Hello,

We are a home-care service company, and we build and repair our own field equipment. We now need a full-size humanoid household robot to tidy, fetch and handle clothes in homes laid out for people. We expect to build 60 a year.

It should stand between 1.5 and 1.9 m tall, weigh no more than 60 kg and walk through a 650 mm doorway. It must reach a clothes rail at 1.7 m and a bed at 0.5 m, and carry 3 kg in each hand. It works in dry, carpeted rooms, so nothing may hang outside that catches on furniture. We want two hours on a charge at an average of 350 W. Our supply is 48 V.

We have already chosen the five-fingered hands. They mount on an ISO 9409-1-31.5-4-M5 flange and run on 24 V.

People will stand close to it. It needs a stop button on its body and a second stop by radio, to IEC 60204-1, and stopping it must not make it topple. If it does fall, the battery must stay in place.

Our own technicians will look after it. A worn joint must be exchangeable without scrapping the limb. In the workshop it will hang from our gantry, which uses M8 eye bolts to DIN 580.

This is a premium product: reliability comes before price, but we will not pay for show. We are a machining and assembly shop. At this number we cannot pay for steel moulds, and two fitters do all the assembly.

Regards,
Head of Field Equipment

# The design

**What the rooms ask of the joints**

Reaching, stooping and walking take six axes in each leg, seven in each arm, two at the waist and two at the neck: 30 in all. The shoulders sit at 1,345 mm and the crown at 1,700 mm.

My first mass estimate is 68 kg, above the limit, so I size the legs for 74 kg with both hands loaded, or 726 N.

| Case | Working | Needed | Rated / peak |
|---|---|---|---|
| Knee, squat to the bed | 726/2 × 0.212 m | 77 N m | 70 / 200 |
| Knee, same pose on one leg | 726 × 0.212 m | 154 N m | 70 / 200 |
| Ankle, weight on the front load cells | 726 × 0.138 m | 100 N m | 42 / 120 |
| Shoulder, arm level | 3 × 9.81 × 0.618 m, plus about 12 for the arm | 30 N m | 34 / 57 |
| Elbow, forearm level | 3 × 9.81 × 0.360 m, plus about 4 | 15 N m | 16 / 37 |
| Wrist yaw | 3 × 9.81 × 0.140 m, plus about 1 | 5 N m | 5.5 / 10 |

**Where the heavy drives go**

| Choice | Alternative | Why it loses |
|---|---|---|
| Two slanted hip drives | One drive on a level roll axis | It carries the whole side moment |
| Knee drive in the thigh, with a link | Drive on the knee axis | Six times the swing inertia |
| About 40:1 at hips and knees | 100:1 throughout | Motor speed of 8,000 rpm |
| Stop, kneel, then cut power | Cut power at once | The robot falls |

On one leg, the weight acts 105 mm from the slanted hip axes: 726 × 0.105 = 76 N m. One axis rises forward at 42° and the other backward at 48°, so they take 57 and 51 N m. Each drive gives 50 N m rated and 150 peak, and while walking each leg stands only part of the time.

The knee drive's motor, gear and bearing weigh 1.77 kg. At the knee, 340 mm from the hip, they would add 0.20 kg m²; at 138 mm they add 0.03. A crank and link of equal 48 mm levers pass the torque on. The price is a shorter effective lever at both ends of travel: 48 × sin 22.5° = 18 mm. With the link limited to 7 kN, that leaves 129 N m there. The full 200 N m holds from 14° to 121° of bend.

Two drives in each shank pull the heel through rods. Together they pitch the foot; against each other they roll it.

**A small family of joints**

We build 22 joint modules in four sizes and buy eight 45 mm servos for forearms, wrists and neck. I want 480°/s at the knee to catch a stumble. That is 80 rpm, or 3,190 rpm at the motor through 39.86:1. Compound planetary gears suit this. Shoulders, arm twist, elbows and waist turn at 180°/s or less and must hold a pose, so they get 100:1 strain wave gears and brakes. A shoulder brake of 0.6 N m holds 60 N m through its gear.

Every module is hollow, and where the route needs it the limb's cable runs through the shaft. Keyed plugs outside each module let us exchange it whole. Waist pitch and both shoulder rolls have a second bearing on the module's rear cover, so their output bearings don't carry the tilting load alone.

**Bones and skin**

| Pieces | Material | Process and what it asks |
|---|---|---|
| Limb frames, pelvis, hip brackets | 7075-T6 | Milled; open pockets with cutter-sized corners |
| Torso plates, waist and shoulder cheeks | 6061-T6 | Milled; mostly flat |
| Module housings and covers | 6061-T6 | Turned, drilled, anodised |
| Rotor shafts, knee pins, ankle crosses | 42CrMo4 | Turned; seats ground |
| Most shells | PA12 | Laser-sintered, 2.5 mm wall, painted |
| Outer thigh shells | ABS | Vacuum-formed; drafted, with glued ribs |
| Visor | PC | Vacuum-formed, tinted |
| Computer tray | 5052-H32 | Laser-cut, tapped |

Moulded shells would need dozens of tools for 60 robots. Sintering needs none and makes screw bosses in one piece with the wall. Shells too large for the printer are split, and most of these joints are lapped and glued.

**Power, cables and stopping**

The 48 V, 700 Wh battery slides on rails low in the chest. Two keepers hold it down and two straps close the front. In a 10 g fall, 4.2 kg pushes each strap with 206 N. Over 143 mm between screws this gives 7.4 N m, or 74 MPa in a 24 × 5 mm section.

Each limb has its own fused branch. The leads cross waist and knee in loops under the covers. A converter in each forearm supplies the hand's 24 V.

The body button and the radio stop reach a safety relay on two channels. The arms halt, the robot kneels, and after 4 s two contactors in series open: a category 1 stop. Leg brakes would take up motor length, so kneeling replaces them. Metal stops carry the folded knees. That isn't enough: with the power off nothing holds hips and ankles, and the trunk can tip on to someone. Every leg drive needs a spring-applied brake after all, its torque still to be worked out, at a cost in length and weight. The shanks must make room for it: an ankle drive already fills 57 of the 58 mm between their plates.

**Building and repairing it**

Modules are built and run in on the bench. The order is then pelvis, legs, torso, neck, arms and trunk shells; each limb's shells go on with the limb. Two bars over the shoulders are to take the eye bolts, once their seats are widened, so the robot can hang while it is tested. Most shells come off with M3 screws. A battery change needs the chest shell and both straps off; daily charging uses a socket on the backpack.

**Check against the brief**

| Target | Verdict |
|---|---|
| 1.5 to 1.9 m tall | Met: 1.70 m |
| 60 kg | **Missed**: about 68 kg estimated, to be weighed; at least 8 kg, plus what the leg brakes and larger battery add, must come out of frames and module housings, and if a weight list can't find it, would the buyer accept more? |
| 650 mm doorway | To be tested: about 546 mm over the shoulders with the arms hanging, which leaves 52 mm a side for the sway of walking |
| Rail at 1.7 m | Met: grip at about 1.95 m |
| Bed at 0.5 m | To be tested: in a squat the joints bring the hands below 0.5 m, but balance there is unproven |
| 3 kg in each hand | **Missed** when held bent forward: the waist needs about 60 N m upright, but about 103 bent fully forward, against 75 rated and 110 peak. To hold a bend, the controller must close the waist's brake, good for 1.6 × 100 = 160 N m; rising from it leaves the drive only 110 − 103 = 7 N m to spare, to be worked out again with the larger battery; if nothing is left, the drive must be stronger |
| Two hours at 350 W | **Missed**: 700 Wh / 350 W = 2.0 h, with no reserve; the battery must grow by what a last kneel, ageing and the released leg brakes take (12 × 4 = 48 W, if they draw what the arms' do), which adds weight. It has room only toward the chest shell, so the straps must move; running time to be tested |
| 48 V supply | Met for battery and drives; the charger is not part of this design |
| Hand flange and 24 V | 24 V met. Flange **missed**: pilot and bolt circle fit, but the adapter has clearance holes for screws into the hand, not the standard's M5 threads, and no pin hole; it must get both |
| Nothing to catch | **Missed**: short cable runs lie open between the hip drives, at the wrists and in front of the ankles, and the ankle rods stand open behind the calves; all need covers that clear the joints' swing |
| Two stops, no toppling | Circuit provided. No toppling **missed** until the leg drives have their brakes; kneeling within 4 s from any pose to be tested |
| Battery held in a fall | Strap bending holds at an assumed 10 g: 74 MPa against about 240 at yield. A real fall's shock, the keepers and the screws are still to be worked out, with the larger battery; drop test to come |
| Exchangeable joints | To be tested: modules unscrew and unplug, but at waist pitch and shoulder rolls a bonded bearing must first be warmed free |
| M8 eye bolts | **Missed**: one thread over each shoulder, but its seat of 18 × 16 mm is smaller than the bolt's 20 mm collar; the bar needs a round seat at least 20 mm across |
| 60 a year, no steel moulds, two fitters | No steel moulds needed; assembly hours to be tested |
| Premium cost | Not costed |
| Reliability | Not shown: life of gears, bearings and flexing cables to be worked out, then proved on the bench |

Other weak spots:
- Arm twist needs between 16 and 17 N m with the elbow square and the forearm level, just above its lasting 16. When that pose is held, its brake must take over, good for 0.25 × 100 = 25 N m.
- Elbow and wrist yaw keep under a tenth in hand, on estimated arm weights; weighing must confirm them.
- The deep squat exceeds the knee's lasting rating, so it must be brief. How brief, and how long the hips can bear one-legged standing, must be worked out from the motors' heating.
- The open hollow shafts limit the modules to dry rooms. Walking on carpet is untested.
- The controller must keep out of some extreme hip and ankle combinations where parts would meet.
- With people close by, pinch points and the force of a moving arm must be assessed, then guarded or limited.

Still missing from the model that follows:
- Release waits for leg brakes, eye bolt seats, hand adapter, cable and ankle rod covers, larger battery and the weight.
- It also waits for the brake holds of waist and arm twist, which are the controller's work.

design.py (build123d, millimetres) builds the pieces and their assembly, and ends with product, the parts list, where each made piece names the folder of its shop programs. Its other words: bodies: what moves as one, the first standing still; joins: how the copies of a body hold; joints: a tree, each at 0 in the pose drawn; loops: pins that close a linkage; couples: gears, screws, belts and cables; cables: drawn only; order: each copy with the way it comes from, and how far; show: about six seconds of the product at work; yearly: how many are made in a year; spec: the ratings, loads, sizes and flows of such a product; drives: what moves each axis; tools: tool points with their payload; balances: it walks, flies, swims or balances; tolerances: datums, sizes and fits that matter, by piece. Part 1 of 5:

FILE: design.py
"""Full-size household humanoid: 30 body axes and two five-fingered hands. x is forward, y to its left, z up."""

import math
from bisect import bisect
from collections import defaultdict
from contextlib import contextmanager
from dataclasses import dataclass, replace
from functools import cache
from itertools import accumulate

from build123d import *


# ---------------------------------------------------------------- skeleton
ANKLE_X, ANKLE_Z, LEG_Y = -11, 70, 136
SHANK, THIGH = 370, 340
SHANK_LEAN, THIGH_LEAN = 9, 6.5
HIP_Y, HIP_SLANT = 105, 48  # the second hip axis rises backward at this angle, the first stands square to it
TRUNK_X, WAIST_Z, SHOULDER_Z, ARM_Y = 12, 1058, 1345, 215
UPPER_ARM, ELBOW_AHEAD, FOREARM_BEHIND, FOREARM, WRIST = 258, 32, 14, 220, 50
NECK_X, NOD_Z = 22, 1586
KNEE_BEND = SHANK_LEAN + THIGH_LEAN
HIP_X = ANKLE_X + SHANK * math.sin(math.radians(SHANK_LEAN)) - THIGH * math.sin(math.radians(THIGH_LEAN))
HIP_Z = ANKLE_Z + SHANK * math.cos(math.radians(SHANK_LEAN)) + THIGH * math.cos(math.radians(THIGH_LEAN))
RIGHT, LEFT = 1, -1
ARM_POSE = {  # degrees from the straight, hanging arm with the thumb forward
    RIGHT: dict(pitch=27, roll=1, twist=12, elbow=44, forearm=0, yaw=17, flex=0, fingers=72, oppose=62, thumb=22),
    LEFT: dict(pitch=33, roll=1, twist=12, elbow=27, forearm=40, yaw=8, flex=-16, fingers=15, oppose=45, thumb=25),
}

# ---------------------------------------------------------------- skin
# Rows of a limb: along it, back, front, inner side, outer side, fullness, parting. Rows of the trunk: height, back, front, half width, fullness.
WALL, SEAM = 2.5, 0.6
THIGH_ROWS = [(-94, -106, 111, -83, 65, (2.7, 4.2), 6), (25, -108, 111, -83, 65, (2.7, 4.2), 6), (60, -103, 111, -83, 65, (2.7, 4.2), 6), (102, -85, 109, -84, 64, (2.7, 4.2), 6),
              (154, -60, 105, -84, 62, (2.8, 4.4), 6), (200, -45, 100, -81, 60, (3, 4.2), 6), (261, -40, 93, -60, 57, (3.2, 3.5), 6), (316, -38, 86, -55, 55, (3.4, 3.4), 6)]
THIGH_SWELL = (10, 10, 10, 10, 10, 10, 3, 0)  # at each row: the inner shell stands further out, over the knee's drive
INNER_THIGH_ROWS = [(*row[:3], row[3] - more, *row[4:]) for row, more in zip(THIGH_ROWS, THIGH_SWELL)]
THIGH_TOP = (104, "z")
SHIN_ROWS = [(40, -39, 73, -51, 51, 3, 0), (94, -47, 73, -54, 54, 3.2, 0), (144, -56, 71, -55, 55, 3.2, 0), (200, -50, 68, -55, 55, 3.4, 0),
             (250, -44, 62, -54, 54, 3.6, 0), (290, -32, 55, -51, 51, 3.6, 0), (336, -18, 42, -49, 49, 3.6, 0)]
FOOT_ROWS = [(-108, -43, 43, -5, 57, (3.4, 6), 36), (-60, -46, 46, -5, 53, (3.6, 6), 21), (0, -48, 48, -5, 50, (3.4, 6), 14), (70, -52, 52, -5, 46, (2.8, 6), 13),
             (125, -53, 53, -5, 37, (2.8, 6), 13), (183, -49, 49, -5, 34, (2.8, 6), 14)]
FOOT_ENDS = dict(start=(38, "z"), end=(44, "z"))
SHOULDER_ROWS = [(-53, -72, 71, -53, 53, 3.3, 0), (14, -73, 71, -53, 53, 3.3, 0), (62, -64, 68, -52, 52, 3.1, 0), (100, -54, 59, -50, 50, 2.8, 0), (140, -45, 50, -47, 47, 2.5, 0)]
SHOULDER_TOP = (53, "y")
PAULDRON_ROWS = [(-20, -38, 38, 30, 44, (5, 2), 36), (12, -39, 39, 30, 57, (5, 2), 36), (50, -35, 36, 30, 58, (5, 2), 36), (88, -25, 27, 30, 57, (5, 2), 36)]
UPPER_ARM_ROWS = [(141, -45, 50, -47, 47, 2.5, 0), (181, -41, 56, -48, 48, 2.8, 0), (214, -35, 51, -47, 47, 3.2, 0), (238, -30, 60, -46, 46, 3.6, 0),
                  (262, -26, 70, -46, 46, 3.6, 0), (284, -22, 66, -45, 45, 3.6, 0), (301, -18, 50, -44, 44, 3.6, 0)]
FOREARM_ROWS = [(59, -47, 47, -47, 47, 2.1, 0), (95, -53, 52, -50, 50, 2.2, 0), (138, -57, 54, -50, 50, 2.4, 0), (190, -50, 52, -46, 46, 2.8, 0), (264, -43, 46, -42, 42, 3.4, 0)]
FOREARM_END = (44, "z")
CHEST_ROWS = [(1090, -109, 137, 138, 2.8), (1115, -110, 138, 140, 2.8), (1200, -116, 138, 148, 3), (1290, -118, 134, 154, 3.2), (1350, -112, 127, 154, 3.2),
              (1388, -96, 118, 146, 3.2), (1410, -78, 104, 118, 2.8), (1425, -56, 94, 78, 2.2), (1438, -44, 87, 65, 2), (1456, -41, 85, 63, 2)]
HEM_ROWS = [(1090, -112, 140, 141, 2.8), (1099, -108, 136, 137, 2.8)]  # the chest's hem flares into a lip
# The abdomen's top is round about the waist's axes, so that the chest's hem passes over it when the trunk is both turned and bent
ABDOMEN_ROWS = [(940, -92, 88, 100, 2.6), (975, -104, 106, 112, 2.6), (1020, -106, 120, 118, 2.3), (1060, -106, 125, 119, 2), (1088, -102, 126, 116, 2)]
PACK_ROWS = [(1101, -156, 30, 88, 5), (1150, -165, 30, 102, 5), (1230, -169, 30, 110, 5), (1300, -167, 30, 111, 5), (1350, -158, 30, 107, 4.5), (1390, -136, 30, 99, 4), (1414, -104, 30, 90, 3.5)]
PACK_ENDS = dict(start=(10, "flat"), end=(10, "flat"))
HEAD_ROWS = [(1481, 2, 128, 54, 2.8), (1496, -8, 138, 59, 2.7), (1526, -32, 143, 69, 2.5), (1560, -54, 146, 76, 2.4), (1590, -63, 148, 79, 2.3), (1701, -64, 148, 79, 2.3)]
HEAD_TOP = (99, "dome")
NAPE_ROWS = [(1440, -27, 60, 36, 2.2), (1462, -28, 60, 36, 2.2), (1502, -35, 60, 40, 2.2), (1543, -47, 62, 45, 2.2), (1582, -56, 62, 46, 2.2), (1604, -53, 60, 44, 2.2)]

# ---------------------------------------------------------------- screws and fits
PITCH = {2: 0.4, 2.5: 0.45, 3: 0.5, 4: 0.7, 5: 0.8, 6: 1, 8: 1.25}
CLEARANCE = {2: 2.4, 2.5: 2.9, 3: 3.4, 4: 4.5, 5: 5.5, 6: 6.6, 8: 9}
HEAD = {2: 3.8, 2.5: 4.5, 3: 5.5, 4: 7, 5: 8.5, 6: 10, 8: 13}
KEY = {2: 1.5, 2.5: 2, 3: 2.5, 4: 3, 5: 4, 6: 5, 8: 6}
COUNTERBORE = {2: 4.3, 2.5: 5.2, 3: 6.2, 4: 8, 5: 9.5, 6: 11}
LENGTHS = (4, 5, 6, 8, 10, 12, 14, 16, 20, 25, 30, 35)
# Every machine screw is set with medium threadlocker. Pressed bearing seats are k5 and M7, and are drawn at their nominal size
SLIP, TIGHT, BOND = 0.04, 0.04, 0.06  # on the diameter: a pilot or a seat for retaining compound, a press fit in a bored hole, a glued seat
REGISTER, CRUSH = 0.02, 0.03  # the play of a pilot that centres a gear or a bearing (H6 and h5); how far a presser stands proud, so that it clamps before its flange seats
FLAT, FLAT_ROOM = 0.4, 0.16  # depth of the two flats that key a hub; the room across them, which retaining compound fills
PIN_ROOM = 0.2  # on the diameter, round a reducer's drive pins: gap-filling retaining compound beds them, so that all six bear
LEAD_IN, PILOT_HEIGHT, FORMING_GRIP = 0.5, 2.5, 2.5
CABLE_WAY, ARM_WAY, USB_WAY, SERVO_WAY, FAN_WAY = 17, 15, 12, 10, 6.6  # holes for cables and their crimped contacts; each has a liner


# ---------------------------------------------------------------- joint modules
@dataclass(frozen=True)
class Size:
    """A joint module. z is its axis, z = 0 its mounting face; the output stands proud of the plate that it is screwed to."""

    name: str
    d: float
    length: float
    plate: float
    spigot: float
    mount: tuple  # count, thread, circle, engagement
    flange: float
    pilot: float
    bolts: tuple
    dowel: int
    sunk: float = 0  # how far the flange reaches into the housing
    roller: tuple = ()  # bore, outside, width at the hub
    ledge: float = 0  # the bore of the two shoulders that clamp a slim crossed roller's outer ring
    gear: tuple = ()  # outside, height, and the thickness of its output's floor
    stator: tuple = ()  # outside, bore, and the room from the stack's front to the end shield
    brake: tuple = ()  # outside, height; the legs' modules have none, and fill its room with a longer motor
    ball: tuple = ()
    tube: tuple = ()  # outside, wall
    ties: tuple = ()  # thread, circle, depth of their seat: six screws from flange to reducer
    pins: tuple = ()  # diameter, circle, height: the reducer's six drive pins, bedded in the flange
    clamp: tuple = ()  # count, thread, circle, engagement: the screws through bearing and reducer into the housing
    lid: tuple = ()  # thread, circle, engagement: the screws through cover and end shield into the housing
    board: tuple = ()  # diameter, screw, circle
    peg: int = 0  # two diamond pins from the module into its plate: the spigot centres it, and they only take its torque
    mount_start: float | None = None  # the first place on the mounting circle, if its places don't straddle the x axis
    shares: str = ""  # the size whose flange, bearings, shaft and encoders it takes

    large = property(lambda m: m.d > 80)
    core = property(lambda m: m.shares or m.name)
    face = property(lambda m: m.plate + 2)
    z_roller = property(lambda m: -m.sunk - 1)
    z_gear = property(lambda m: m.z_roller - m.roller[2])
    z_collar = property(lambda m: m.z_gear - GEAR_PILOT)  # the reducer's bolting flange lies from here to the housing
    z_housing = property(lambda m: m.z_collar - GEAR_COLLAR)
    z_ball = property(lambda m: m.z_gear - m.gear[1])
    z_stator = property(lambda m: m.z_ball - 1)
    z_shield = property(lambda m: m.z_stator - m.stator[2])
    z_recess = property(lambda m: m.z_shield - PILOT_HEIGHT)  # the housing ends here, under the end shield's flange
    z_board = property(lambda m: m.z_recess - 3.5)
    z_lid = property(lambda m: -m.length + m.lid[0] + 2)
    rear_bore = property(lambda m: m.stator[0] + 1)
    boss = property(lambda m: m.ball[1] + 5)
    rotor_seat = property(lambda m: m.ball[0] + 2.5)
    shaft_end = property(lambda m: m.ball[0] - 1)
    tie_seat = property(lambda m: m.face - m.ties[2])
    z_sun = property(lambda m: m.z_ball + m.ball[2] + 1.5)
    z_nose = property(lambda m: m.z_gear - m.gear[2] - 0.5)
    z_mesh = property(lambda m: (m.z_nose + m.z_sun) / 2)  # between a planetary reducer's two rings of teeth
    z_disc = property(lambda m: m.z_shield + m.brake[1] - BRAKE_DISC)
    z_ring = property(lambda m: m.z_recess - 1.9)  # the cable tube's shoulder, for the output encoder's ring
    ring_seat = property(lambda m: m.tube[0] - 0.2 - 0.4 * m.tube[1])
    tube_bore = property(lambda m: m.tube[0] - 2 * m.tube[1])
    key = property(lambda m: 4 if m.large else 3)  # two pins on the reducer's flange take its torque
    lead_way = property(lambda m: round(1.8 * m.board[1], 1))  # the motor's and brake's leads
    socket = property(lambda m: 15 if m.large else 9.5)  # the two bus leads leave their terminals toward the axis
    z_socket = property(lambda m: -m.length + (5.6 if m.large else 4.8))


A = Size("A", 110, 77, 8, 86, (8, 5, 100, 9), 82, 50, (8, 6, 70, 9.5), 5, sunk=2, roller=(70, 110, 11), ledge=81, gear=(91, 22, 5.5), stator=(94, 62, 23), ball=(17, 26, 5), tube=(12, 1),
         ties=(5, 36, 4), pins=(6, 56, 7), clamp=(8, 4, 100, 10.2), lid=(3, 102, 8.7), board=(70, 2.5, 62))
B = Size("B", 90, 78, 8, 68, (6, 4, 80, 8), 62, 40, (8, 5, 54, 8), 5, sunk=3, roller=(50, 66, 8), ledge=61, gear=(72, 23, 5), stator=(76, 52, 25), brake=(48, 14), ball=(17, 26, 5), tube=(12, 1),
         ties=(4, 28, 6.5), pins=(5, 40, 7), clamp=(6, 4, 80, 7.2), lid=(2.5, 82.5, 8.2), board=(70, 2.5, 62), peg=4)
C = Size("C", 72, 57, 6, 50, (6, 3, 65, 6), 46, 25, (6, 4, 38, 6.5), 3, sunk=2, roller=(40, 51, 5), ledge=46, gear=(58, 19, 4.5), stator=(61, 40, 13.5), brake=(36, 8), ball=(12, 21, 5), tube=(8, 0.5),
         ties=(2.5, 16, 5), pins=(4, 30, 5), clamp=(6, 2.5, 65, 5.7), lid=(2, 66.5, 5.2), board=(49, 2, 42))
W = replace(B, name="W", d=100, gear=(83, 23, 5), stator=(86, 60, 25), brake=(58, 14), clamp=(6, 3, 92, 6.2), lid=(2.5, 92.5, 8.2), shares="B")  # the waist's
HIP = replace(B, mount=(12, 5, 80, 8), mount_start=0)  # size B at hips 1 and 2, which the whole leg tilts on their plates: ten screws and the two pins share the circle
D = Size("D", 45, 43, 5, 34, (4, 2.5, 40.5, 5.5), 32, 16, (6, 3, 26, 6), 2)
GEAR_PILOT, GEAR_COLLAR, KEY_HEIGHT, END_TURN, LID_GRIP = 2, 3, 4, 4, 1.8  # END_TURN: the windings stand so far out on each face of a stack
# Hips and knees have crossed rollers with mounting holes, whose outer ring is the module's front: pitch circle and static rating in kN. The peaks load them with
# 13.0 kN (the knee's link, 7 kN at 36 from the rollers) and 8.1 kN (250 N m at hip 2), a static safety of 2.1 and 2.6.
LEG_ROLLERS = {"A": (84, 27.7), "B": (66, 20.9)}
PLANETARY, STRAIN_WAVE = "planetary", "strain wave"
# The planetary reducers are compound: the sun turns six stepped planets in a fixed ring of 96 teeth, and their smaller step turns the output ring.
SUN, PLANET = 42, 27  # teeth
PLANETS = {"A": (0.8, 3, 85), "B": (0.6, 3, 65), "C": (0.5, 2, 53)}  # module, the teeth that the smaller step has less, the output ring's outside: its roots lie at 76.4, 57.3 and 48.3
GEARING = {(size, PLANETARY): round(2 * PLANET * (SUN + 2 * PLANET - step) / (step * SUN), 2) for size, (_, step, _) in PLANETS.items()}  # 39.86, 39.86 and 60.43
WAVE_GEARS = {"C": (17, 16, 37), "B": (20, 34, 57), "W": (25, 75, 110)}  # flat strain wave sets: size, and the lasting and peak N m that they are run at
GEARING |= {(size, STRAIN_WAVE): -100 for size in WAVE_GEARS}
BOARD_THICK, BOARD_SCREWS, MOTOR_PADS, TRUNNION = 1.6, (90, 210, 330), [(x, 24.5) for x in (-6, 0, 6)], 2
BUS_TERMINALS = (22.3, 17)  # radius and angle of the large board's four screw terminals: their pins lie between the rotor's magnet ring and the end shield's ledge
BRAKE_DISC, TERMINAL, COVER_WALL, GROMMET, LINER = 1.4, 4.3, 2, 3, 1  # a grommet's hole and a liner's are so much wider than their bores
MOUTH = 1  # the rounded lip of the bush in a cable tube's end
PLUGS = {"Leg plug": (16, 16, 41), "Arm plug": (10, 8.4, 25)}  # width, height and length of a mated pair: Powerpole 15/45 in a block of 2 x 2, and Micro-Fit 3.0 of 2 x 3 contacts

# ---------------------------------------------------------------- legs: X runs down a link, Y forward, Z outward, for the right side
HIP_CROSS, HIP_BEAM_Y = 136, 71  # from the hip centre to the first axis; from the second axis to the first drive
THIGH_PLATE, THIGH_RIB, THIGH_HOLES = (-5, 3), -28, [(67, 20), (244, 44)]
KNEE_LINK, KNEE_LINK_LEAN, KNEE_LEVER, KNEE_LEVER_ANGLE = 205, 6, 48, -28.5
KNEE_DRIVE = (THIGH - KNEE_LINK * math.cos(math.radians(KNEE_LINK_LEAN)), KNEE_LINK * math.sin(math.radians(KNEE_LINK_LEAN)))
KNEE_PIN = (KNEE_LEVER * math.cos(math.radians(KNEE_LEVER_ANGLE)), KNEE_LEVER * math.sin(math.radians(KNEE_LEVER_ANGLE)))
FORK, SHANK_BOSS, KNEE_BOSS = 29, 12, 14  # half the gap between the shank plates; their thickness at the ankle's bearing and at the knee's
LINK_THICK, LINK_PLAY, LINK_BOSS = 10, 0.5, 15
LINK_BUSH, LINK_PIN = (16, 18), 15.975  # a wrapped bush to ISO 3547: in its seat of 18 H7 its bore is 15.99 to 16.06, and its pin is 16 f7
KNEE_BEARING, ANKLE_BEARING = (20, 42, 12), (12, 28, 8)
THIGH_RIDGES, RIDGE = [((14, -41.5), (74, -21)), ((0, 45), (100, 56))], (6, 13)  # two ribs from the hip's hub to the knee's drive; their width and height
KNEE_RANGE, KNEE_STOPS = (0, 135), (-2, 135.5)  # the controller's, and where metal meets metal
STOP_LUG = (10, -12, 3)  # on the thigh, for the crank's flank when the knee is straight: its width, and from and to along that flank
STOP_NOSE = (36, 75, 9, 11)  # on the thigh, for the shank's upper post when the robot kneels: from and to, out from the knee; the radii of its tip and roots
THIGH_BACK, EYE_RELIEF = -20, (-6, 16)  # the thigh's back edge at that nose; its rear wall stands further in, for the inner ankle rod's eye: its face and corner radius
SHANK_FUSE, SHANK_FUSE_AT = (16, 30, 14, 38), (250, 10)
KNEE_RING, KNEE_CAP, KNEE_GUARD = 80, 68, 83
THIGH_OUTER_SCREWS = [(-53, -52), (-63, 64), (94, -33), (89, 68), (272, -2), (274, 66)]
THIGH_INNER_SCREWS = [(58, 62), (222, 36), (268, 30)]
SHIN_SCREWS = [(84, 20), (175, -14), (288, 16)]
SHANK_POSTS, POST_D = [(68, 6), (175, 20), (303, 0)], 15
GUARD_SCREW_X, GUARD_WALL, GUARD_SADDLE, SHANK_FRONT, POST_THREAD = 22, 4, (FORK + 1, FORK + SHANK_BOSS - 1), 32, (6, 10)
ANKLE_DRIVES = {"inner": (128, -5), "outer": (222, -5)}
ANKLE_RODS = {"inner": 252, "outer": 150}
ANKLE_CRANK, CRANK_THICK, ROD_Z, ROD_BALL, ROD_END, ROD_THREAD, ROD_THREADED = 65, 10, 27, 20, 36, 14, 20
HEEL_PIN = (-68, 56)  # along the foot, above the floor
ROLL_SPAN, BLOCK_THICK = 20, 10
TREAD, SOLE_FLOOR, LOAD_CELL, FOOT_PLATE = 3, 9, 6, (15, 22)
# The sole stands clear of the foot's plate and cover. Four button cells only press on hard pads; four shoulder screws in elastic bushes take the shear and keep the sole on
CELL_STUD, CELL_WEB, NUT_WELL, SOLE_GAP, CELL_PAD = 4, 3, 12, 1.5, (8, 4)
LOAD_CELLS = [(x, y) for x, half in ((-72, 24), (138, 28)) for y in (-half, half)]
SOLE_GUIDES = [(x, y) for x in (-48, 120) for y in (-17, 17)]
SOLE_SCREW, SOLE_BUSH = (8, 10, 6), (11, 14, 1.2)  # shoulder, its length, thread; outside, flange, its thickness, which the screw's head squeezes by 0.2
FOOT_RIB, FOOT_SLOT = (-12, 110, 28, 35, 10), (48, 72, 7)  # two ribs carry the forefoot: from, to, inside, outside, height; the leads' slot: from, to, half width
FOOT_COVER_SCREWS = [(86, -24), (86, 24), (-20, -39.5), (-20, 39.5)]

# ---------------------------------------------------------------- trunk
YAW_Z, PELVIS_LEG, PELVIS_SCREWS = 983, (47, 58), (118, 141, 164)
WAIST_STOP, WAIST_STOP_ANGLE = 50, 110
DECK_Z, TORSO_PLATE, TORSO_HALF, TORSO_DEPTH, TORSO_TOP = 1150, 8, 122, 58, 1373
CHEEK, CHEEK_SCREWS = 10, (-30, -10, 10, 30)
BULKHEAD_X, FRONT_PLATE_Z = 50, 1290
VENT_Z, FAN, FAN_HOLES = 1199, 60, 50
BATTERY, RAIL_Y, RAIL_HEIGHT, RAIL_GRIP = (100, 200, 115), 92, 8, 2.8
KEEPER, KEEPER_SCREWS, STRAP, STRAP_TOP = (84, 30, 16), (-28, 28), (24, 5), 1297  # a keeper over each side of the battery, and two straps before it
HOIST_Y, HOIST_WIDE, HOIST_FOOT, HOIST_TOP = 92, 16, 12, 1415  # a bar over each shoulder takes an M8 eye bolt (DIN 580) for the gantry
TRAY_X, TRAY_THICK, TRAY_Z, TRAY_HALF = TRUNK_X - BULKHEAD_X - TORSO_PLATE / 2 - 2 * FORK, 3, (1160, 1350), 73
TRAY_POSTS = [(y, z) for y in (-47, 47) for z in (1178, 1332)]
PACK_SCREWS = [(y, z) for y in (-48, 48) for z in (1215, 1295)]
BACK_SCREWS = [(y, z) for y in (-66, 66) for z in (1200, 1310)]
FRONT_SCREWS = [(y, z) for y in (-80, 80) for z in (DECK_Z + TORSO_PLATE / 2, 1345)]
COLLAR_SCREWS = [(TRUNK_X + x, y) for x in (-BULKHEAD_X, BULKHEAD_X) for y in (-72, 72)]
COMPUTERS, COMPUTER, COMPUTER_HOLES = (1204, 1308), (79, 100, 28), (58, 64)
POWER_BOARD, POWER_BOARD_Z, POWER_HOLES, STANDOFF = (76, 110), 1256, (68, 102), 7.5
POWER_SOCKETS = {"right leg": (-21.5, -43), "bus": (0, -47), "left leg": (21.5, -43), "converter": (-5, -24), "logic": (7, -24), "waist": (22, -24), "coil": (-31, -2), "stop": (31, -5), "right fan": (-31, 11), "left fan": (31, 11),
                 "battery switch": (-8, 21), "button": (3, 21), "clamp": (15, 21), "right computer": (-30, 28), "left computer": (30, 28), "right arm": (-19, 45), "neck": (0, 45), "left arm": (19, 45)}
LEG_POLES, LEG_FUSE = 10.5, (22, -34)  # each leg's two screw terminals lie so far apart, under the holder of its blade fuse
INLET = (10.9, -61.5, 18)  # the battery's XT90 lies along the board and opens downward: its poles' pitch, its mouth, and how far the plug with its solder cups stands out of it
CLIP = (10, 3.2, 8, 11)  # a leg's lead is clipped to the tray and to the pelvis: the clip's inside width and height, its length, and from the lead to its screw
FAN_LEAD = (112, 1238)
COLLAR_Z, SHOULDER_HOLE = 1386, 64  # the collar is split off to fit the printer
NECK_SERVO_Z, NECK_CRANK, NECK_SIDE, NECK_HUB = 1413, 24, -17, 14
HEAD_PLATE, HEAD_HALF, CAMERA_X = (1605, 1613), 45, 100
EAR, EAR_D, EAR_FLOOR, EAR_OUT, EAR_SCREWS = (40, 1586), 78, 70, 84, (24, 56)
NAPE_SCREWS, NAPE_X = (1480, 1530), -14

# ---------------------------------------------------------------- arms: the same frame as the legs
YOKE_Z = TORSO_HALF + B.face - ARM_Y  # the pitch drive's output face
YOKE_BASE, ROLL_Y = 9, 33
CHEEK_HOLE, ELBOW_HOLE = YOKE_Z + 17, (39, -FOREARM_BEHIND)  # cable ways
TWIST_X, ELBOW_Z, ELBOW_CAP, FOREARM_X, WRIST_SIDE = 118, -24, 66, 87, -18
SHOULDER_SCREWS = [(x, z) for x in (68, 98) for z in (11, -11)]
UPPER_ARM_SCREWS = {"outer": [(158, 12), (208, 4)], "inner": [(165, -8), (195, 14)]}
FOREARM_SCREWS = {"outer": [(118, 8), (178, -8)], "inner": [(122, -8), (172, 8)]}
HAND_X, HAND_FLANGE = 35, (4, 5, 31.5, 20)  # ISO 9409-1-31.5-4-M5
KNUCKLE_X, FINGER_Y, FINGER, PHALANX = 78, (30, 10, -10, -30), (18, 17), 40
THUMB_AT, THUMB_REACH = (24, 30, -20), 22


# ---------------------------------------------------------------- lofted skins
def section(x, y0, y1, z0, z1, n, mid, side):
    """The outline across X at x: y0 to y1 wide at height mid, z0 to z1 high. n: 2 an ellipse, 6 nearly square, above and below."""
    y, half, edges = (y0 + y1) / 2, (y1 - y0) / 2, []
    for high, power in zip((z1 - mid, z0 - mid), n):
        turns = [k * math.pi / 400 for k in range(401)]
        rise = [abs(math.sin(t)) ** (2 / power) if 0 < k < 400 else 0 for k, t in enumerate(turns)]
        fine = [Vector(x, y + half * math.copysign(abs(math.cos(t)) ** (2 / power), math.cos(t)), mid + high * r) for t, r in zip(turns, rise)]
        run = [0, *accumulate((b - a).length for a, b in zip(fine, fine[1:]))]
        spots = [(bisect(run, s := run[-1] * k / 12) - 1, s) for k in range(1, 12)]
        points = [fine[0], *(fine[i] + (fine[i + 1] - fine[i]) * ((s - run[i]) / (run[i + 1] - run[i])) for i, s in spots), fine[-1]]
        ways = [Vector(0, 0, way * high).normalized() * (run[-1] / 12) for way in (1, -1)]
        edges.append(Edge.make_spline(points, ways, parameters=list(range(13)), scale=False))
    return Wire([edges[side < 0], Edge.make_line((x, y0, mid), (x, y1, mid))] if side else edges)


def rounded(row, depth, how):
    """Rows that close an end over depth: a "dome", a barrel about "y" or "z", or "flat" with an edge of that radius."""
    x, y0, y1, z0, z1, n, mid = row
    y, out = (y0 + y1) / 2, []
    for f in (0.12, 0.2, 0.3, 0.4, 0.5, 0.6, 0.7, 0.8, 0.87, 0.93, 0.97, 0.99, 1):
        fy, fz = {"dome": (f, f), "y": (0.7 + 0.3 * f, f), "z": (f, 1 - (1 - f) ** 3), "flat": (1, 1)}[how]
        edge = abs(depth) * (1 - f) * (how == "flat")
        out.append((x + depth * (1 - math.sqrt(1 - f * f)), y + (y0 - y) * fy + edge, y + (y1 - y) * fy - edge, mid + (z0 - mid) * fz + edge, mid + (z1 - mid) * fz - edge, n, mid))
    return out


def even(rows):
    """Rows at even steps, on curves that pass through the given ones and never overshoot them."""
    flat = [(*r[:5], *(r[5] if isinstance(r[5], tuple) else (r[5], r[5])), r[6]) for r in rows]
    steps = [math.hypot(b[0] - a[0], max(abs(v - u) for u, v in zip(a[1:5], b[1:5]))) for a, b in zip(flat, flat[1:])]
    rates = [[(v - u) / h for u, v in zip(a, b)] for a, b, h in zip(flat, flat[1:], steps)]
    slopes = [rates[0], *([2 * p * q / (p + q) if p * q > 0 else 0 for p, q in zip(a, b)] for a, b in zip(rates, rates[1:])), rates[-1]]
    out, count = [], min(max(round(sum(steps) / 15), 16), 36)
    for i in range(count):
        s, k = i * sum(steps) / (count - 1), 0
        while k < len(steps) - 1 and s > steps[k]:
            s, k = s - steps[k], k + 1
        t, h = s / steps[k], steps[k]
        r = [(1 + 2 * t) * (1 - t) ** 2 * a + t * (1 - t) ** 2 * h * p + t * t * (3 - 2 * t) * b + t * t * (t - 1) * h * q for a, b, p, q in zip(flat[k], flat[k + 1], slopes[k], slopes[k + 1])]
        out.append((*r[:5], (r[5], r[6]), r[7]))
    return out


def skin(rows, wall=0.0, start=None, end=None, side=0, at=Plane.XY):
    """A smooth solid along X through the rows; with wall, the room inside it, which runs past an open end.
    start, end: (depth, kind) closes that end. side 1 or -1 gives the half above or below the parting, less half the seam."""
    if wall:
        slope = lambda k, i: (rows[min(k + 1, len(rows) - 1)][i] - rows[max(k - 1, 0)][i]) / (rows[min(k + 1, len(rows) - 1)][0] - rows[max(k - 1, 0)][0])
        rows = [(r[0], *(r[i] + wall * math.hypot(1, slope(k, i)) * (1 if i % 2 else -1) for i in range(1, 5)), *r[5:]) for k, r in enumerate(rows)]
    for way, how in ((1, start), (-1, end)):
        first, rest = (rows[0], rows[1:]) if way > 0 else (rows[-1], rows[-2::-1])
        first = (first[0] + way * (wall if how else -bool(wall)), *first[1:])
        rows = ((rounded(first, way * max(how[0] - wall, 1), how[1]) if how else [first]) + rest)[::way]
    parting = side * (-1 if wall else SEAM / 2)
    return Solid.make_loft([at * section(*r[:6], r[6] + parting, side) for r in even(rows)])


def trunk(rows, wall=0.0, **ends):
    """The same for a body that stands upright and is alike on both sides."""
    return skin([(z, back, front, -half, half, n, 0) for z, back, front, half, n in rows], wall, at=Plane((0, 0, 0), x_dir=(0, 0, 1), z_dir=(0, 1, 0)), **ends)


# ---------------------------------------------------------------- sketches and holes
def frame(origin=(0, 0, 0), z=(0, 0, 1), x=None):
    """A place: its origin, and where its z and x point."""
    return Location(Plane(origin, x_dir=x or ((0, 1, 0) if abs(z[0]) > 0.9 else (1, 0, 0)), z_dir=z))


UP, DOWN, AHEAD, BEHIND, PLUS_Y, MINUS_Y = (0, 0, 1), (0, 0, -1), (1, 0, 0), (-1, 0, 0), (0, 1, 0), (0, -1, 0)


def outline(plane, *corners):
    """A face like a belt round pulleys (x, y, radius), anticlockwise: no radius is a sharp corner, a negative one is hollow."""
    pulleys = [(Vector(c[0], c[1]), c[2] if len(c) > 2 else 0) for c in corners]
    spans, edges = [], []
    for (a, ra), (b, rb) in zip(pulleys, pulleys[1:] + pulleys[:1]):
        out = (b - a).normalized().rotate(Axis.Z, -math.degrees(math.acos((ra - rb) / (b - a).length)))
        spans.append((a + out * ra, b + out * rb, out))
    for (start, end, out), (onward, _, after), (centre, r) in zip(spans, spans[1:] + spans[:1], pulleys[1:] + pulleys[:1]):
        edges.append(Edge.make_line(start, end))
        if (onward - end).length > 1e-4:
            turn = math.degrees(math.atan2(out.cross(after).Z, out.dot(after))) % 360 - (360 if r < 0 else 0)
            edges.append(Edge.make_three_point_arc(end, centre + out.rotate(Axis.Z, turn / 2) * r, onward))
    return plane * Face(Wire(edges))


def oblong(plane, x0, y0, x1, y1, r=0):
    return outline(plane, (x0 + r, y0 + r, r), (x1 - r, y0 + r, r), (x1 - r, y1 - r, r), (x0 + r, y1 - r, r))


def disc(plane, x, y, d):
    return plane * Face(Wire([Edge.make_circle(d / 2, Plane((x, y, 0)))]))


def tongue(plane, r, reach, half, root, toward=0, centre=(0, 0)):
    """One leg of an angle bracket: a round end of radius r that runs out to a square root, reach away in the direction toward."""
    waist = (half + 8, -8) if r > half else (half, 0)
    corners = [(0, 0, r), (reach - root, -waist[0], waist[1]), (reach, -half), (reach, half), (reach - root, *waist)]
    return outline(Plane(plane.location * Pos(*centre) * Rot(0, 0, toward)), *(corners if r != half else corners[:1] + corners[2:4]))


def side_view(y):
    """x forward and z up, seen from the right, at that y; extrusions run toward -y."""
    return Plane.XZ.offset(-y)


def broken(points, edge=0.4):
    """A turned profile of (diameter, z) as (radius, z), with its outside corners chamfered."""
    ring = [Vector(d / 2, z) for d, z in points]
    way = math.copysign(1, sum(a.cross(b).Z for a, b in zip(ring, ring[1:] + ring[:1])))
    out = []
    for a, b, c in zip(ring[-1:] + ring, ring, ring[1:] + ring[:1]):
        u, v = (b - a).normalized(), (c - b).normalized()
        size = min(edge, 0.4 * (b - a).length, 0.4 * (c - b).length)
        out += [b - u * size, b + v * size] if way * u.cross(v).Z > 0.95 and b.X > 0 and size >= 0.15 else [b]
    return [(round(p.X, 4), round(p.Y, 4)) for p in out]


def half_section(profile):
    return Face(Wire.make_polygon([(r, 0, z) for r, z in profile]))


def turned(profile):
    with BuildPart() as piece:
        revolve(half_section(profile), Axis.Z)
    return piece.part


def ring(bore, outside, z0, z1, edge=0.3):
    return broken([(bore, z0), (outside, z0), (outside, z1), (bore, z1)], edge)


def circle_of(count, d, z=0, start=None):
    """Places on a bolt circle; they straddle the x axis unless start says otherwise."""
    return [Rot(0, 0, (180 / count if start is None else start) + 360 * k / count) * Pos(d / 2, 0, z) for k in range(count)]


def hole(places, *steps, lead=0):
    """Cuts stepped holes, (diameter, depth) from the mouth along -z of each place."""
    profile, top = [(0, 0)], 0
    for d, depth in steps:
        profile += [(d / 2 + lead, 0), (d / 2, -lead)] if lead and not top else [(d / 2, -top)]
        profile.append((d / 2, -depth))
        top = depth
    cutter = Solid.revolve(half_section(profile + [(0, -top)]), 360, Axis.Z)
    add([cutter.moved(p) for p in places], mode=Mode.SUBTRACT, clean=False)


def tap(places, d, engagement):
    """Blind threads: tapped 1.5 pitches past the screw's tip, and drilled 2 more."""
    depth = engagement + 1.5 * PITCH[d]
    hole(places, (d, depth), (d - PITCH[d], depth + 2 * PITCH[d]))


def clear(places, d, through, sunk=False):
    hole(places, *([(COUNTERBORE[d], d + 0.2)] if sunk else []), (CLEARANCE[d], through))


def clear_forming(places, through):
    """Sunk holes for the thread-forming screws of a shell whose bosses stand on these places."""
    hole([p * Pos(0, 0, -through) * Rot(180, 0, 0) for p in places], (COUNTERBORE[3], through - FORMING_GRIP), (CLEARANCE[3], through))


def flats(d, z0, z1, mode=Mode.SUBTRACT):
    """The two slivers that flats take off a shaft of d, or leave standing in its hub."""
    with BuildSketch(Plane.XY.offset(z0), mode=Mode.PRIVATE) as slivers:
        Circle(d / 2 + 0.2)
        Rectangle(d - 2 * FLAT + FLAT_ROOM * (mode == Mode.ADD), 2 * d, mode=Mode.SUBTRACT)
    extrude(slivers.sketch, z1 - z0, UP, mode=mode)


def seat(m, place, omit=()):
    """In a plate: the pilot bore, dowel holes and sunk screws that hold a module's housing."""
    hole([place * Rot(180, 0, 0)], (m.spigot, m.plate), lead=LEAD_IN)
    clear([place * p for p in mount_screws(m, m.plate, omit)], m.mount[1], m.plate, sunk=True)
    if m.peg:
        hole([place * p for p in pegs(m, m.plate)], (m.peg + 0.02, m.plate))


def pegs(m, z):
    return circle_of(2 * bool(m.peg), m.mount[2], z, 0)


def mount_screws(m, z=0, omit=()):
    """The places on a module's mounting circle that no diamond pin takes."""
    free = [p for p in circle_of(m.mount[0], m.mount[2], z, m.mount_start) if all((p.position - pin.position).length > m.peg for pin in pegs(m, z))]
    return [p for k, p in enumerate(free) if k not in omit]


def hub_bolts(m, z, omit=()):
    return [p for k, p in enumerate(circle_of(m.bolts[0], m.bolts[2], z)) if k not in omit]


def hub(m, place, thick, sunk=False, bore=None, omit=()):
    """In a link: the pilot bore, dowel hole and screws for a module's output. With bore, the pilot is blind and only the cable passes."""
    under = place * Pos(0, 0, m.face) * Rot(180, 0, 0)
    hole([under], *([(m.pilot, thick)] if bore is None else [(m.pilot, PILOT_HEIGHT + 1)] + [(bore, thick)] * bool(bore)), lead=LEAD_IN)
    hole([under * Pos(m.bolts[2] / 2, 0, 0)], (m.dowel + 0.02, min(thick, m.dowel + 2) if thick > m.dowel + 4 else thick))
    clear([place * p for p in hub_bolts(m, m.face + thick, omit)], m.bolts[1], thick, sunk)


def threads(places, d, depth):
    """The tapped holes of a bought part, for product."""
    return [{"male": False, "d": d, "pitch": PITCH[d], "from": tuple(p.position), "to": tuple((p * Pos(0, 0, -depth)).position)} for p in places]


def mirrored(shape):
    """The left-hand piece."""
    with BuildPart() as piece:
        add(mirror(shape, Plane.XY, mode=Mode.PRIVATE), clean=False)
    return piece.part


# ---------------------------------------------------------------- standard parts
def make_screw(d, length):
    with BuildPart() as screw:
        revolve(half_section([(0, d), (HEAD[d] / 2, d), (HEAD[d] / 2, 0), (d / 2, 0), (d / 2, -length), (0, -length)]), Axis.Z)
        with BuildSketch(Plane.XY.offset(d)):
            RegularPolygon(KEY[d] / 2, 6, major_radius=False)
        extrude(amount=-0.55 * d, mode=Mode.SUBTRACT)
    return screw.part


def make_forming_screw():
    with BuildPart() as screw:
        revolve(half_section([(0, 2.4), (1.8, 2.4), (2.75, 1.4), (2.75, 0), (1.45, 0), (1.45, -7.2), (0.3, -9.5), (0, -9.5)]), Axis.Z)
        with BuildSketch(Plane.XY.offset(2.4)):
            Rectangle(3, 0.7)
            Rectangle(0.7, 3)
        extrude(amount=-1.3, mode=Mode.SUBTRACT)
    return screw.part


def make_grommet(bore, wall):
    groove, rim = bore + GROMMET, bore + 2 * GROMMET
    return turned(broken([(bore, -0.8), (rim, -0.8), (rim, 0), (groove, 0), (groove, wall), (rim, wall), (rim, wall + 0.8), (bore, wall + 0.8)]))


def make_liner(d, length):
    return turned(ring(d - LINER, d - BOND, -length, 0, 0))


def make_dowel(d, length):
    return turned(broken([(0, 0), (d, 0), (d, length), (0, length)], 0.1 * d))


def make_diamond_pin(d, length):
    """Its shank is round; its head is relieved along x, and bears on two lands across it."""
    with BuildPart() as pin:
        revolve(half_section(broken([(0, 0), (d, 0), (d, length / 2), (d - REGISTER, length / 2), (d - REGISTER, length), (0, length)])), Axis.Z)
        with BuildSketch(Plane.XY.offset(length / 2)):
            Circle(d)
            Polygon((0.4 * d, 0), (0, d), (-0.4 * d, 0), (0, -d), mode=Mode.SUBTRACT)
        extrude(amount=length / 2, mode=Mode.SUBTRACT)
    return pin.part


def make_nut(d, flats, height):
    with BuildPart() as nut:
        with BuildSketch():
            RegularPolygon(flats / 2, 6, major_radius=False)
            Circle(d / 2, mode=Mode.SUBTRACT)
        extrude(amount=height)
    return nut.part


def make_bearing_ring(bearing, outer, share=0.32):
    bore, outside, width = bearing
    race = bore + share * (outside - bore)
    return turned(ring(race + 0.4, outside, 0, width) if outer else ring(bore, race, 0, width))


def make_bush(bore, outside, length, play=SLIP):
    return turned(ring(bore + play, outside, 0, length))


# ---------------------------------------------------------------- pieces of the joint modules
def bolted_roller(m, kind):
    return kind == PLANETARY and m.name in LEG_ROLLERS


def clamp_screws(m, z):
    return circle_of(m.clamp[0], m.clamp[2], z, 90 / m.clamp[0])


def gear_keys(m):
    return circle_of(2, m.clamp[2], m.z_collar, 270 / m.clamp[0])


def front_profile(m, *inside):
    """A module's front: its spigot and mounting face, and then its bores from the back."""
    spigot = m.spigot - SLIP
    return broken([(m.flange + 1, PILOT_HEIGHT), (spigot, PILOT_HEIGHT), (spigot, 0), (m.d, 0), (m.d, m.z_collar), *inside, (m.flange + 1, -0.5)], 0.3)


def front_holes(m):
    tap(mount_screws(m), m.mount[1], m.mount[3])
    clear(clamp_screws(m, 0), m.clamp[1], -m.z_collar, sunk=True)
    hole([p * Rot(180, 0, 0) for p in gear_keys(m)], (m.key - 0.02, KEY_HEIGHT + 1))
    if m.peg:
        hole(pegs(m, 0), (m.peg - 0.02, m.peg + 3))


def bearing_case_profile(m):
    """One bore holds the slim crossed roller and centres the reducer, whose spigot clamps the outer ring."""
    return front_profile(m, (m.roller[1], m.z_collar), (m.roller[1], m.z_roller), (m.ledge, m.z_roller), (m.ledge, -0.5))


def make_bearing_case(m):
    with BuildPart() as case:
        revolve(half_section(bearing_case_profile(m)), Axis.Z)
        front_holes(m)
    return case.part


def make_leg_roller_outer(m):
    bore = LEG_ROLLERS[m.name][0] + 0.4
    with BuildPart() as outer:
        revolve(half_section(front_profile(m, (m.gear[0], m.z_collar), (m.gear[0], m.z_gear), (bore, m.z_gear), (bore, -0.5))), Axis.Z)
        front_holes(m)
    return outer.part


def make_leg_roller_inner(m):
    race, bore = LEG_ROLLERS[m.name][0], m.roller[0]
    return turned(broken([(bore, m.z_gear), (race, m.z_gear), (race, -1), (m.ledge, -1), (m.ledge, m.z_roller), (bore, m.z_roller)], 0.3))


def housing_profile(m):
    gear, stator = m.gear[0] + REGISTER, m.stator[0] + BOND
    return broken([(gear, m.z_housing), (m.d, m.z_housing), (m.d, m.z_recess), (stator, m.z_recess), (stator, m.z_stator), (gear, m.z_stator)])


def lid_screws(m, z):
    return [p * Rot(180, 0, 0) for p in circle_of(4, m.lid[1], z)]


def board_screws(m, z):
    return [Rot(0, 0, a) * Pos(m.board[2] / 2, 0, z) * Rot(180, 0, 0) for a in BOARD_SCREWS]


def make_housing(m):
    with BuildPart() as housing:
        revolve(half_section(housing_profile(m)), Axis.Z)
        tap(clamp_screws(m, m.z_housing), m.clamp[1], m.clamp[3])
        tap(lid_screws(m, m.z_recess), m.lid[0], m.lid[2])
    return housing.part


def flange_profile(m):
    bore, recess, top, shoulder, neck = m.tube[0] + BOND, m.pilot - 3.5, m.face + PILOT_HEIGHT, m.roller[0] + 4, m.ledge - 1
    return broken([(bore, m.tie_seat), (recess, m.tie_seat), (recess, top), (m.pilot - SLIP, top), (m.pilot - SLIP, m.face), (m.flange, m.face), (m.flange, 0), (neck, 0), (neck, -m.sunk),
                   (shoulder, -m.sunk), (shoulder, m.z_roller), (m.roller[0], m.z_roller), (m.roller[0], m.z_gear), (bore, m.z_gear)])


def tie_screws(m, z):
    return circle_of(6, m.ties[1], z)


def make_flange(m):
    with BuildPart() as flange:
        revolve(half_section(flange_profile(m)), Axis.Z)
        tap(hub_bolts(m, m.face), m.bolts[1], m.bolts[3])
        hole([Pos(m.bolts[2] / 2, 0, m.face)], (m.dowel - 0.02, m.dowel + 3))
        clear(tie_screws(m, m.tie_seat), m.ties[0], m.tie_seat - m.z_gear)
        hole([p * Rot(180, 0, 0) for p in circle_of(6, m.pins[1], m.z_gear, 0)], (m.pins[0] + PIN_ROOM, m.pins[2] + 1))
    return flange.part


def rotor_shaft_profile(m):
    bore, journal, nose, rear = m.tube[0] + 1, m.ball[0], m.z_nose, m.z_shield + 3.5
    front, collar = m.z_ball + m.ball[2], m.rotor_seat + 4
    return broken([(bore, nose), (m.shaft_end, nose), (m.shaft_end, front), (journal, front), (journal, m.z_ball), (m.rotor_seat, m.z_ball), (m.rotor_seat, m.z_stator), (collar, m.z_stator),
                   (collar, m.z_stator - 1.5), (m.rotor_seat, m.z_stator - 1.5), (m.rotor_seat, rear), (journal, rear), (journal, m.z_recess - 0.3), (m.shaft_end, m.z_recess - 0.3),
                   (m.shaft_end, m.z_recess - 1.5), (bore, m.z_recess - 1.5)], 0.3)


def rotor_flats(m):
    """Diameter, from and to: under the reducer's input, and under the brake's disc."""
    return [(m.shaft_end, m.z_sun, m.z_nose)] + ([(m.rotor_seat, m.z_shield + 3.5, m.z_disc + BRAKE_DISC)] if m.brake else [])


def make_rotor_shaft(m):
    with BuildPart() as shaft:
        revolve(half_section(rotor_shaft_profile(m)), Axis.Z)
        for seat_ in rotor_flats(m):
            flats(*seat_)
    return shaft.part


def shield_profile(m):
    """The housing's bore for the stator centres it, and the cover's screws clamp its flange on the housing's end. The rear bearing is glued in where the shaft puts it, clear of the seat's floor."""
    front, lip, ledge, pilot, bore = m.z_shield + 3.5, m.ball[1] - 3.5, m.board[2] - 3 * m.board[1], m.stator[0] + BOND - REGISTER, m.ball[1] + SLIP
    floor = front - m.ball[2] - 0.25
    return broken([(bore, front), (m.boss, front), (m.boss, m.z_shield), (pilot, m.z_shield), (pilot, m.z_recess), (m.d, m.z_recess), (m.d, m.z_lid), (m.rear_bore, m.z_lid), (m.rear_bore, m.z_board),
                   (ledge, m.z_board), (ledge, m.z_recess), (lip, m.z_recess), (lip, floor), (bore, floor)], 0.3)


def lead_hole(m):
    return Rot(0, 0, -90) * Pos(m.board[2] / 2, 0, m.z_board) * Rot(180, 0, 0)

def make_shield(m):
    with BuildPart() as shield:
        revolve(half_section(shield_profile(m)), Axis.Z)
        hole(board_screws(m, m.z_board), (m.board[1], m.z_shield - m.z_board))
        hole([lead_hole(m)], (m.lead_way + LINER, m.z_shield - m.z_board))
        clear(lid_screws(m, m.z_lid), m.lid[0], m.z_recess - m.z_lid)
    return shield.part


def o_ring(m):
    """Bore, cord and height of the cover's seal. It keeps dust from the seam; the hollow shaft is open, so a module is for dry rooms."""
    cord = 1.5 if m.large else 1
    return m.rear_bore - 1.6 * cord, cord, m.z_lid + 2.5


def cover_profile(m, trunnion=False):
    (floor, cord, z), spigot, inside, back, exit_d = o_ring(m), m.rear_bore - SLIP, m.board[0] + 1, -m.length, m.tube[0] + GROMMET * (not trunnion)
    groove = (2 if cord > 1 else 1.3) / 2
    boss = [(m.rotor_seat, back), (m.rotor_seat, back - TRUNNION), (m.ball[0], back - TRUNNION), (m.ball[0], back - TRUNNION - m.ball[2]), (exit_d, back - TRUNNION - m.ball[2])]
    return broken([(exit_d, back + COVER_WALL), (inside, back + COVER_WALL), (inside, m.z_board - 0.4), (spigot, m.z_board - 0.4), (spigot, z + groove), (floor, z + groove), (floor, z - groove), (spigot, z - groove),
                   (spigot, m.z_lid), (m.d, m.z_lid), (m.d, back), *(boss if trunnion else [(exit_d, back)])], 0.3)


def make_cover(m, trunnion=False):
    with BuildPart() as cover:
        revolve(half_section(cover_profile(m, trunnion)), Axis.Z)
        clear(lid_screws(m, -m.length), m.lid[0], m.length + m.z_lid, sunk=True)
    return cover.part


def tube_span(m):
    return m.z_board - BOARD_THICK + MOUTH, m.tie_seat


def make_cable_tube(m):
    rear, front = tube_span(m)
    return turned(broken([(m.tube_bore, rear), (m.ring_seat, rear), (m.ring_seat, m.z_ring), (m.tube[0], m.z_ring), (m.tube[0], front), (m.tube_bore, front)], 0))


def make_tube_mouth(m):
    """A nylon bush that covers the tube's rear end: the cable bends over its rounded lip."""
    bore, stem = m.tube_bore - LINER, m.tube_bore - BOND
    with BuildPart() as mouth:
        revolve(half_section(broken([(bore, -MOUTH), (m.ring_seat + 0.8, -MOUTH), (m.ring_seat + 0.8, 0), (stem, 0), (stem, 5), (bore, 5)], 0)), Axis.Z)
        fillet(mouth.edges().filter_by(GeomType.CIRCLE).group_by(Axis.Z)[0].sort_by(SortBy.RADIUS)[0], MOUTH)
    return mouth.part


def make_plug(name):
    """A mated pair with its latch or retaining clip; the leads run along z."""
    width, height, length = PLUGS[name]
    half, high, end, shroud = width / 2, height / 2, -length / 2, 0.68 * length
    with BuildPart() as pair:
        extrude(oblong(Plane.XY.offset(end), -half, -high, half, high, 0.5), shroud)
        extrude(oblong(Plane.XY.offset(end + shroud), -half, 0.6 - high, half, high - 0.6, 0.5), length - shroud)
        extrude(oblong(Plane.XY.offset(-2), -1.7, high - 1.2, 1.7, high + 2.4), 12)
    return pair.part


def make_driver_board(m):
    """Its z points to the module's back."""
    with BuildPart() as board:
        with BuildSketch():
            Circle(m.board[0] / 2)
            Circle(m.tube[0] / 2 + 0.75, mode=Mode.SUBTRACT)
            with Locations(*[Rot(0, 0, -a) * Pos(m.board[2] / 2, 0) for a in BOARD_SCREWS]):
                Circle(m.board[1] / 2 + 0.1, mode=Mode.SUBTRACT)
            with Locations((0, m.board[2] / 2)):
                Circle(m.lead_way / 2, mode=Mode.SUBTRACT)
            if m is not C:
                with Locations(*MOTOR_PADS):
                    Circle(1, mode=Mode.SUBTRACT)
                with Locations(*[p for way in (1, -1) for p in circle_of(2, 2 * BUS_TERMINALS[0], 0, way * BUS_TERMINALS[1])]):
                    Circle(1.6, mode=Mode.SUBTRACT)
        extrude(amount=BOARD_THICK)
    return board.part


def make_phase_terminal():
    """Three solder posts on a strip; it stands in the board's motor pads."""
    (first, y), *_, (last, _) = MOTOR_PADS
    with BuildPart() as terminal:
        extrude(outline(Plane.XY, (first, y, 1.5), (last, y, 1.5)), 1)
        with BuildSketch(Plane.XY.offset(-BOARD_THICK)):
            with Locations(*MOTOR_PADS):
                Circle(0.9)
        extrude(amount=BOARD_THICK + TERMINAL)
    return terminal.part


def make_o_ring(m):
    bore, cord, _ = o_ring(m)
    with BuildPart() as seal:
        Torus((bore + cord) / 2, cord / 2)
    return seal.part


def gear_rims(m, kind):
    """Outside diameters of the reducer's output, and of its part that lies in the fixed ring of teeth."""
    if kind == STRAIN_WAVE:
        return (m.roller[1] - 3.6,) * 2
    tooth, _, outside = PLANETS[m.name]
    return outside, tooth * (SUN + 2 * PLANET) - 0.6


def make_reducer_ring(m, kind):
    """The bought reducer's ring gear and case, with a bolting flange between two pilots. The rotor's front bearing sits in its boss, round which the motor's windings lie."""
    (front, rear), wall, back = (d + 0.6 for d in gear_rims(m, kind)), m.z_ball + m.ball[2] + 1, m.z_ball + END_TURN
    if bolted_roller(m, kind):
        spigot = [(front, m.z_gear - 0.3), (m.gear[0] - REGISTER, m.z_gear - 0.3), (m.gear[0] - REGISTER, m.z_collar)]
    else:
        spigot = [(front, m.z_collar - 1), (m.ledge, m.z_collar - 1), (m.ledge, m.z_gear + CRUSH), (m.roller[1] - REGISTER, m.z_gear + CRUSH), (m.roller[1] - REGISTER, m.z_collar)]
    teeth = [(rear, m.z_mesh - 0.25), (front, m.z_mesh - 0.25)] * (rear < front)
    with BuildPart() as case:
        revolve(half_section(broken([*spigot, (m.d, m.z_collar), (m.d, m.z_housing), (m.gear[0], m.z_housing), (m.gear[0], back), (m.ball[1] + 8, back), (m.ball[1] + 8, m.z_ball), (m.ball[1] + REGISTER, m.z_ball),
                                     (m.ball[1] + REGISTER, wall - 1), (m.ball[1] - 3.5, wall - 1), (m.ball[1] - 3.5, wall), (rear, wall), *teeth], 0.3)), Axis.Z)
        add([make_dowel(m.key, KEY_HEIGHT + 1).moved(p * Pos(0, 0, -1)) for p in gear_keys(m)])
        clear(clamp_screws(m, m.z_collar), m.clamp[1], GEAR_COLLAR)
    return case.part


def make_reducer_output(m, kind):
    """The output ring gear with the planets, or the flexspline's cup, with its drive pins."""
    (outside, rear), floor, room, hub_, rim = gear_rims(m, kind), m.z_gear - m.gear[2], reducer_input_d(m, kind) + 0.6, m.roller[0] + 4, m.z_collar - 1.5
    planets = [(outside, m.z_mesh + 0.25), (rear, m.z_mesh + 0.25)] * (rear < outside)
    with BuildPart() as output:
        revolve(half_section(broken([(m.tube[0] + 1, m.z_gear), (hub_, m.z_gear), (hub_, rim), (outside, rim), *planets, (rear, m.z_sun), (room, m.z_sun), (room, floor), (m.tube[0] + 1, floor)], 0)), Axis.Z)
        with BuildSketch(Plane.XY.offset(m.z_gear)):
            with PolarLocations(m.pins[1] / 2, 6):
                Circle(m.pins[0] / 2)
        extrude(amount=m.pins[2])
        chamfer(output.edges().group_by(Axis.Z)[-1], LEAD_IN)
        hole(tie_screws(m, m.z_gear), (m.ties[0], m.gear[2]))
    return output.part


def reducer_input_d(m, kind):
    return m.roller[1] - 7 if kind == STRAIN_WAVE else PLANETS[m.name][0] * (SUN + 2)


def keyed_hub(bore, outside, z0, z1, play, lead=0):
    """Two flats carry its torque."""
    with BuildPart() as part:
        revolve(half_section(ring(bore + play, outside, z0, z1, lead)), Axis.Z)
        flats(bore, z0 + lead, z1 - lead, Mode.ADD)
    return part.part


def make_reducer_input(m, kind):
    """The sun, or the wave generator. It slides on a seat that is ground together with the shaft's journals, with retaining compound."""
    return keyed_hub(m.shaft_end, reducer_input_d(m, kind), m.z_sun, m.z_nose, REGISTER, LEAD_IN)


def motor_stack(m, kind):
    """Behind it lie its windings, or the brake that reaches into them, and 1 of air."""
    return m.stator[2] - (END_TURN if kind == PLANETARY else m.brake[1]) - 1


def motor_size(m, kind):
    return m.name + " long" * (kind == PLANETARY and bool(m.brake))


def make_stator(m, kind):
    (outside, bore, _), front = m.stator, m.z_stator
    rear, wide, narrow = front - motor_stack(m, kind), outside - 5, bore + 3
    return turned(broken([(bore, front), (narrow, front), (narrow, front + END_TURN), (wide, front + END_TURN), (wide, front), (outside, front),
                          (outside, rear), (wide, rear), (wide, rear - END_TURN), (narrow, rear - END_TURN), (narrow, rear), (bore, rear)], 0.3))


def make_rotor(m, kind):
    stack = motor_stack(m, kind)
    outside, back, web, hub_ = m.stator[1] - 1, m.z_stator - stack, m.z_stator - 1.5, max(0.45 * stack, 3)
    cup = [(outside - 6, back), (outside - 6, web - hub_)] * (web - hub_ > back)
    return turned(broken([(m.rotor_seat + BOND, web), (outside - 6, web), (outside - 6, m.z_stator), (outside, m.z_stator), (outside, back), *cup, (m.rotor_seat + BOND, web - hub_)], 0.3))


def make_brake_coil(m):
    return turned(ring(m.boss + BOND, m.brake[0], m.z_shield, m.z_disc - 0.2))


def make_brake_disc(m):
    return keyed_hub(m.rotor_seat, m.brake[0] - 2, m.z_disc, m.z_disc + BRAKE_DISC, SLIP)


def make_rotor_encoder(m):
    """A dished magnet ring: its rim lies round the output's ring, and the board reads both."""
    front, inner = m.z_recess - 0.3, m.tube[0] + 14
    return turned(broken([(m.shaft_end + BOND, front), (inner + 10, front), (inner + 10, front - 2.6), (inner + 1, front - 2.6), (inner + 1, front - 1.1), (m.shaft_end + BOND, front - 1.1)], 0.2))


def make_output_encoder(m):
    """Its hub is pressed on the cable tube, up to the shoulder."""
    bore, hub_, rim, rear = m.ring_seat - 0.02, m.ring_seat + 1, m.tube[0] + 14, tube_span(m)[0]
    return turned(broken([(bore, m.z_ring), (rim, m.z_ring), (rim, m.z_ring - 1), (hub_, m.z_ring - 1), (hub_, rear), (bore, rear)], 0))


def make_blanking_plug():
    stem = B.tube[0] + GROMMET + 0.3
    return turned(broken([(0, -1), (stem + 3, -1), (stem + 3, 0), (stem, 0), (stem, COVER_WALL), (0, COVER_WALL)]))


def make_servo_case():
    with BuildPart() as case:
        revolve(half_section(broken([(8, 7 - D.length), (2 * D.socket, 7 - D.length), (2 * D.socket, -D.length), (D.d, -D.length), (D.d, 0), (D.spigot - SLIP, 0), (D.spigot - SLIP, PILOT_HEIGHT), (D.flange + 0.2, PILOT_HEIGHT), (D.flange + 0.2, -8), (8, -8)])), Axis.Z)
        hole(circle_of(D.mount[0], D.mount[2]), (D.mount[1], 7))
    return case.part


def make_servo_output():
    with BuildPart() as output:
        top = D.face + PILOT_HEIGHT
        revolve(half_section(broken([(8, -7.8), (D.flange, -7.8), (D.flange, D.face), (D.pilot - SLIP, D.face), (D.pilot - SLIP, top), (8, top)])), Axis.Z)
        extrude(disc(Plane.XY.offset(D.face), D.bolts[2] / 2, 0, D.dowel), 3)
        hole(hub_bolts(D, D.face), D.bolts[1:2] + (8,))
    return output.part


# ---------------------------------------------------------------- hips and legs
def hanging(x, y, z):
    """The frame of a limb that hangs straight down from there."""
    return frame((x, y, z), MINUS_Y, DOWN)


def spots(points, z, way=UP):
    return [frame((x, y, z), way) for x, y in points]


def lugs_of(unit):
    """The two screws of a small unit (length, width, height, pitch), in its own frame."""
    return [(0, -unit[3] / 2), (0, unit[3] / 2)]


def lugs_along_x(at, unit):
    return [(at[0] + step, at[1]) for _, step in lugs_of(unit)]


def hip_frame(y):
    return hanging(HIP_X, y, HIP_Z) * Rot(0, 0, 90 - HIP_SLANT)


LEG_OUT = LEG_Y - HIP_Y
HIP_1 = frame((-HIP_CROSS, HIP_BEAM_Y, 0), MINUS_Y, AHEAD)
HIP_2 = frame((-HIP_CROSS - B.plate / 2, 0, 0), AHEAD, DOWN)
HIP_3 = Pos(0, 0, THIGH_PLATE[0] - A.face)
KNEE_SEAT = Pos(*KNEE_DRIVE, THIGH_PLATE[0])
LINK_Z = FORK - LINK_PLAY - LINK_THICK
KNEE_CRANK, CRANK_HUB = LINK_Z - LINK_PLAY - THIGH_PLATE[0] - A.face, A.flange / 2 + 2
ANKLE_SEAT = {k: frame((*ANKLE_DRIVES[k], z * FORK), (0, 0, z)) for k, z in (("inner", -1), ("outer", 1))}
BRACKET_BASE, YOKE_OMIT = 10, (3, 4)
BRACKET_OMIT = {RIGHT: (5, 9), LEFT: (0, 4)}  # the second drive has no screw where the thigh's shell passes
BRACKET_WAY, HUB_FLOOR = HIP_1 * Pos(13, 0, B.face + BRACKET_BASE), BRACKET_BASE - PILOT_HEIGHT - 1
GUSSET = (31, 41, 16)  # two cheeks that stiffen the hip bracket's corner, beside the second drive: inside, outside, depth
YOKE_RIB, YOKE_RIB_Z = (33, 38, -36), (-16, -4)  # two ribs make the hip yoke a channel: inside and outside at the hub, and their end; how low they reach at either end
IMU_SCREWS = [frame((-HIP_CROSS - 36, HIP_BEAM_Y, z), PLUS_Y) for z in (-15, 15)]


def pelvis_screws(y):
    return [frame((-x, y, side * sum(PELVIS_LEG) / 2), MINUS_Y) for side in (-1, 1) for x in PELVIS_SCREWS]


def make_hip_beam():
    r = B.d / 2 + 2
    with BuildPart() as beam:
        extrude(outline(side_view(HIP_BEAM_Y), (-HIP_CROSS, -HIP_Y, r), (-HIP_CROSS, HIP_Y, r)), B.plate)
        extrude(oblong(side_view(HIP_BEAM_Y), -HIP_CROSS - 15, -PELVIS_LEG[0] + 1, 0, PELVIS_LEG[0] - 1, 12), B.plate, mode=Mode.SUBTRACT)  # room for the waist drive
        for side in (-1, 1):
            seat(HIP, Pos(0, 0, side * HIP_Y) * HIP_1)
        clear(pelvis_screws(HIP_BEAM_Y - B.plate), 6, B.plate)
        hole(IMU_SCREWS, (3, B.plate))
    return beam.part
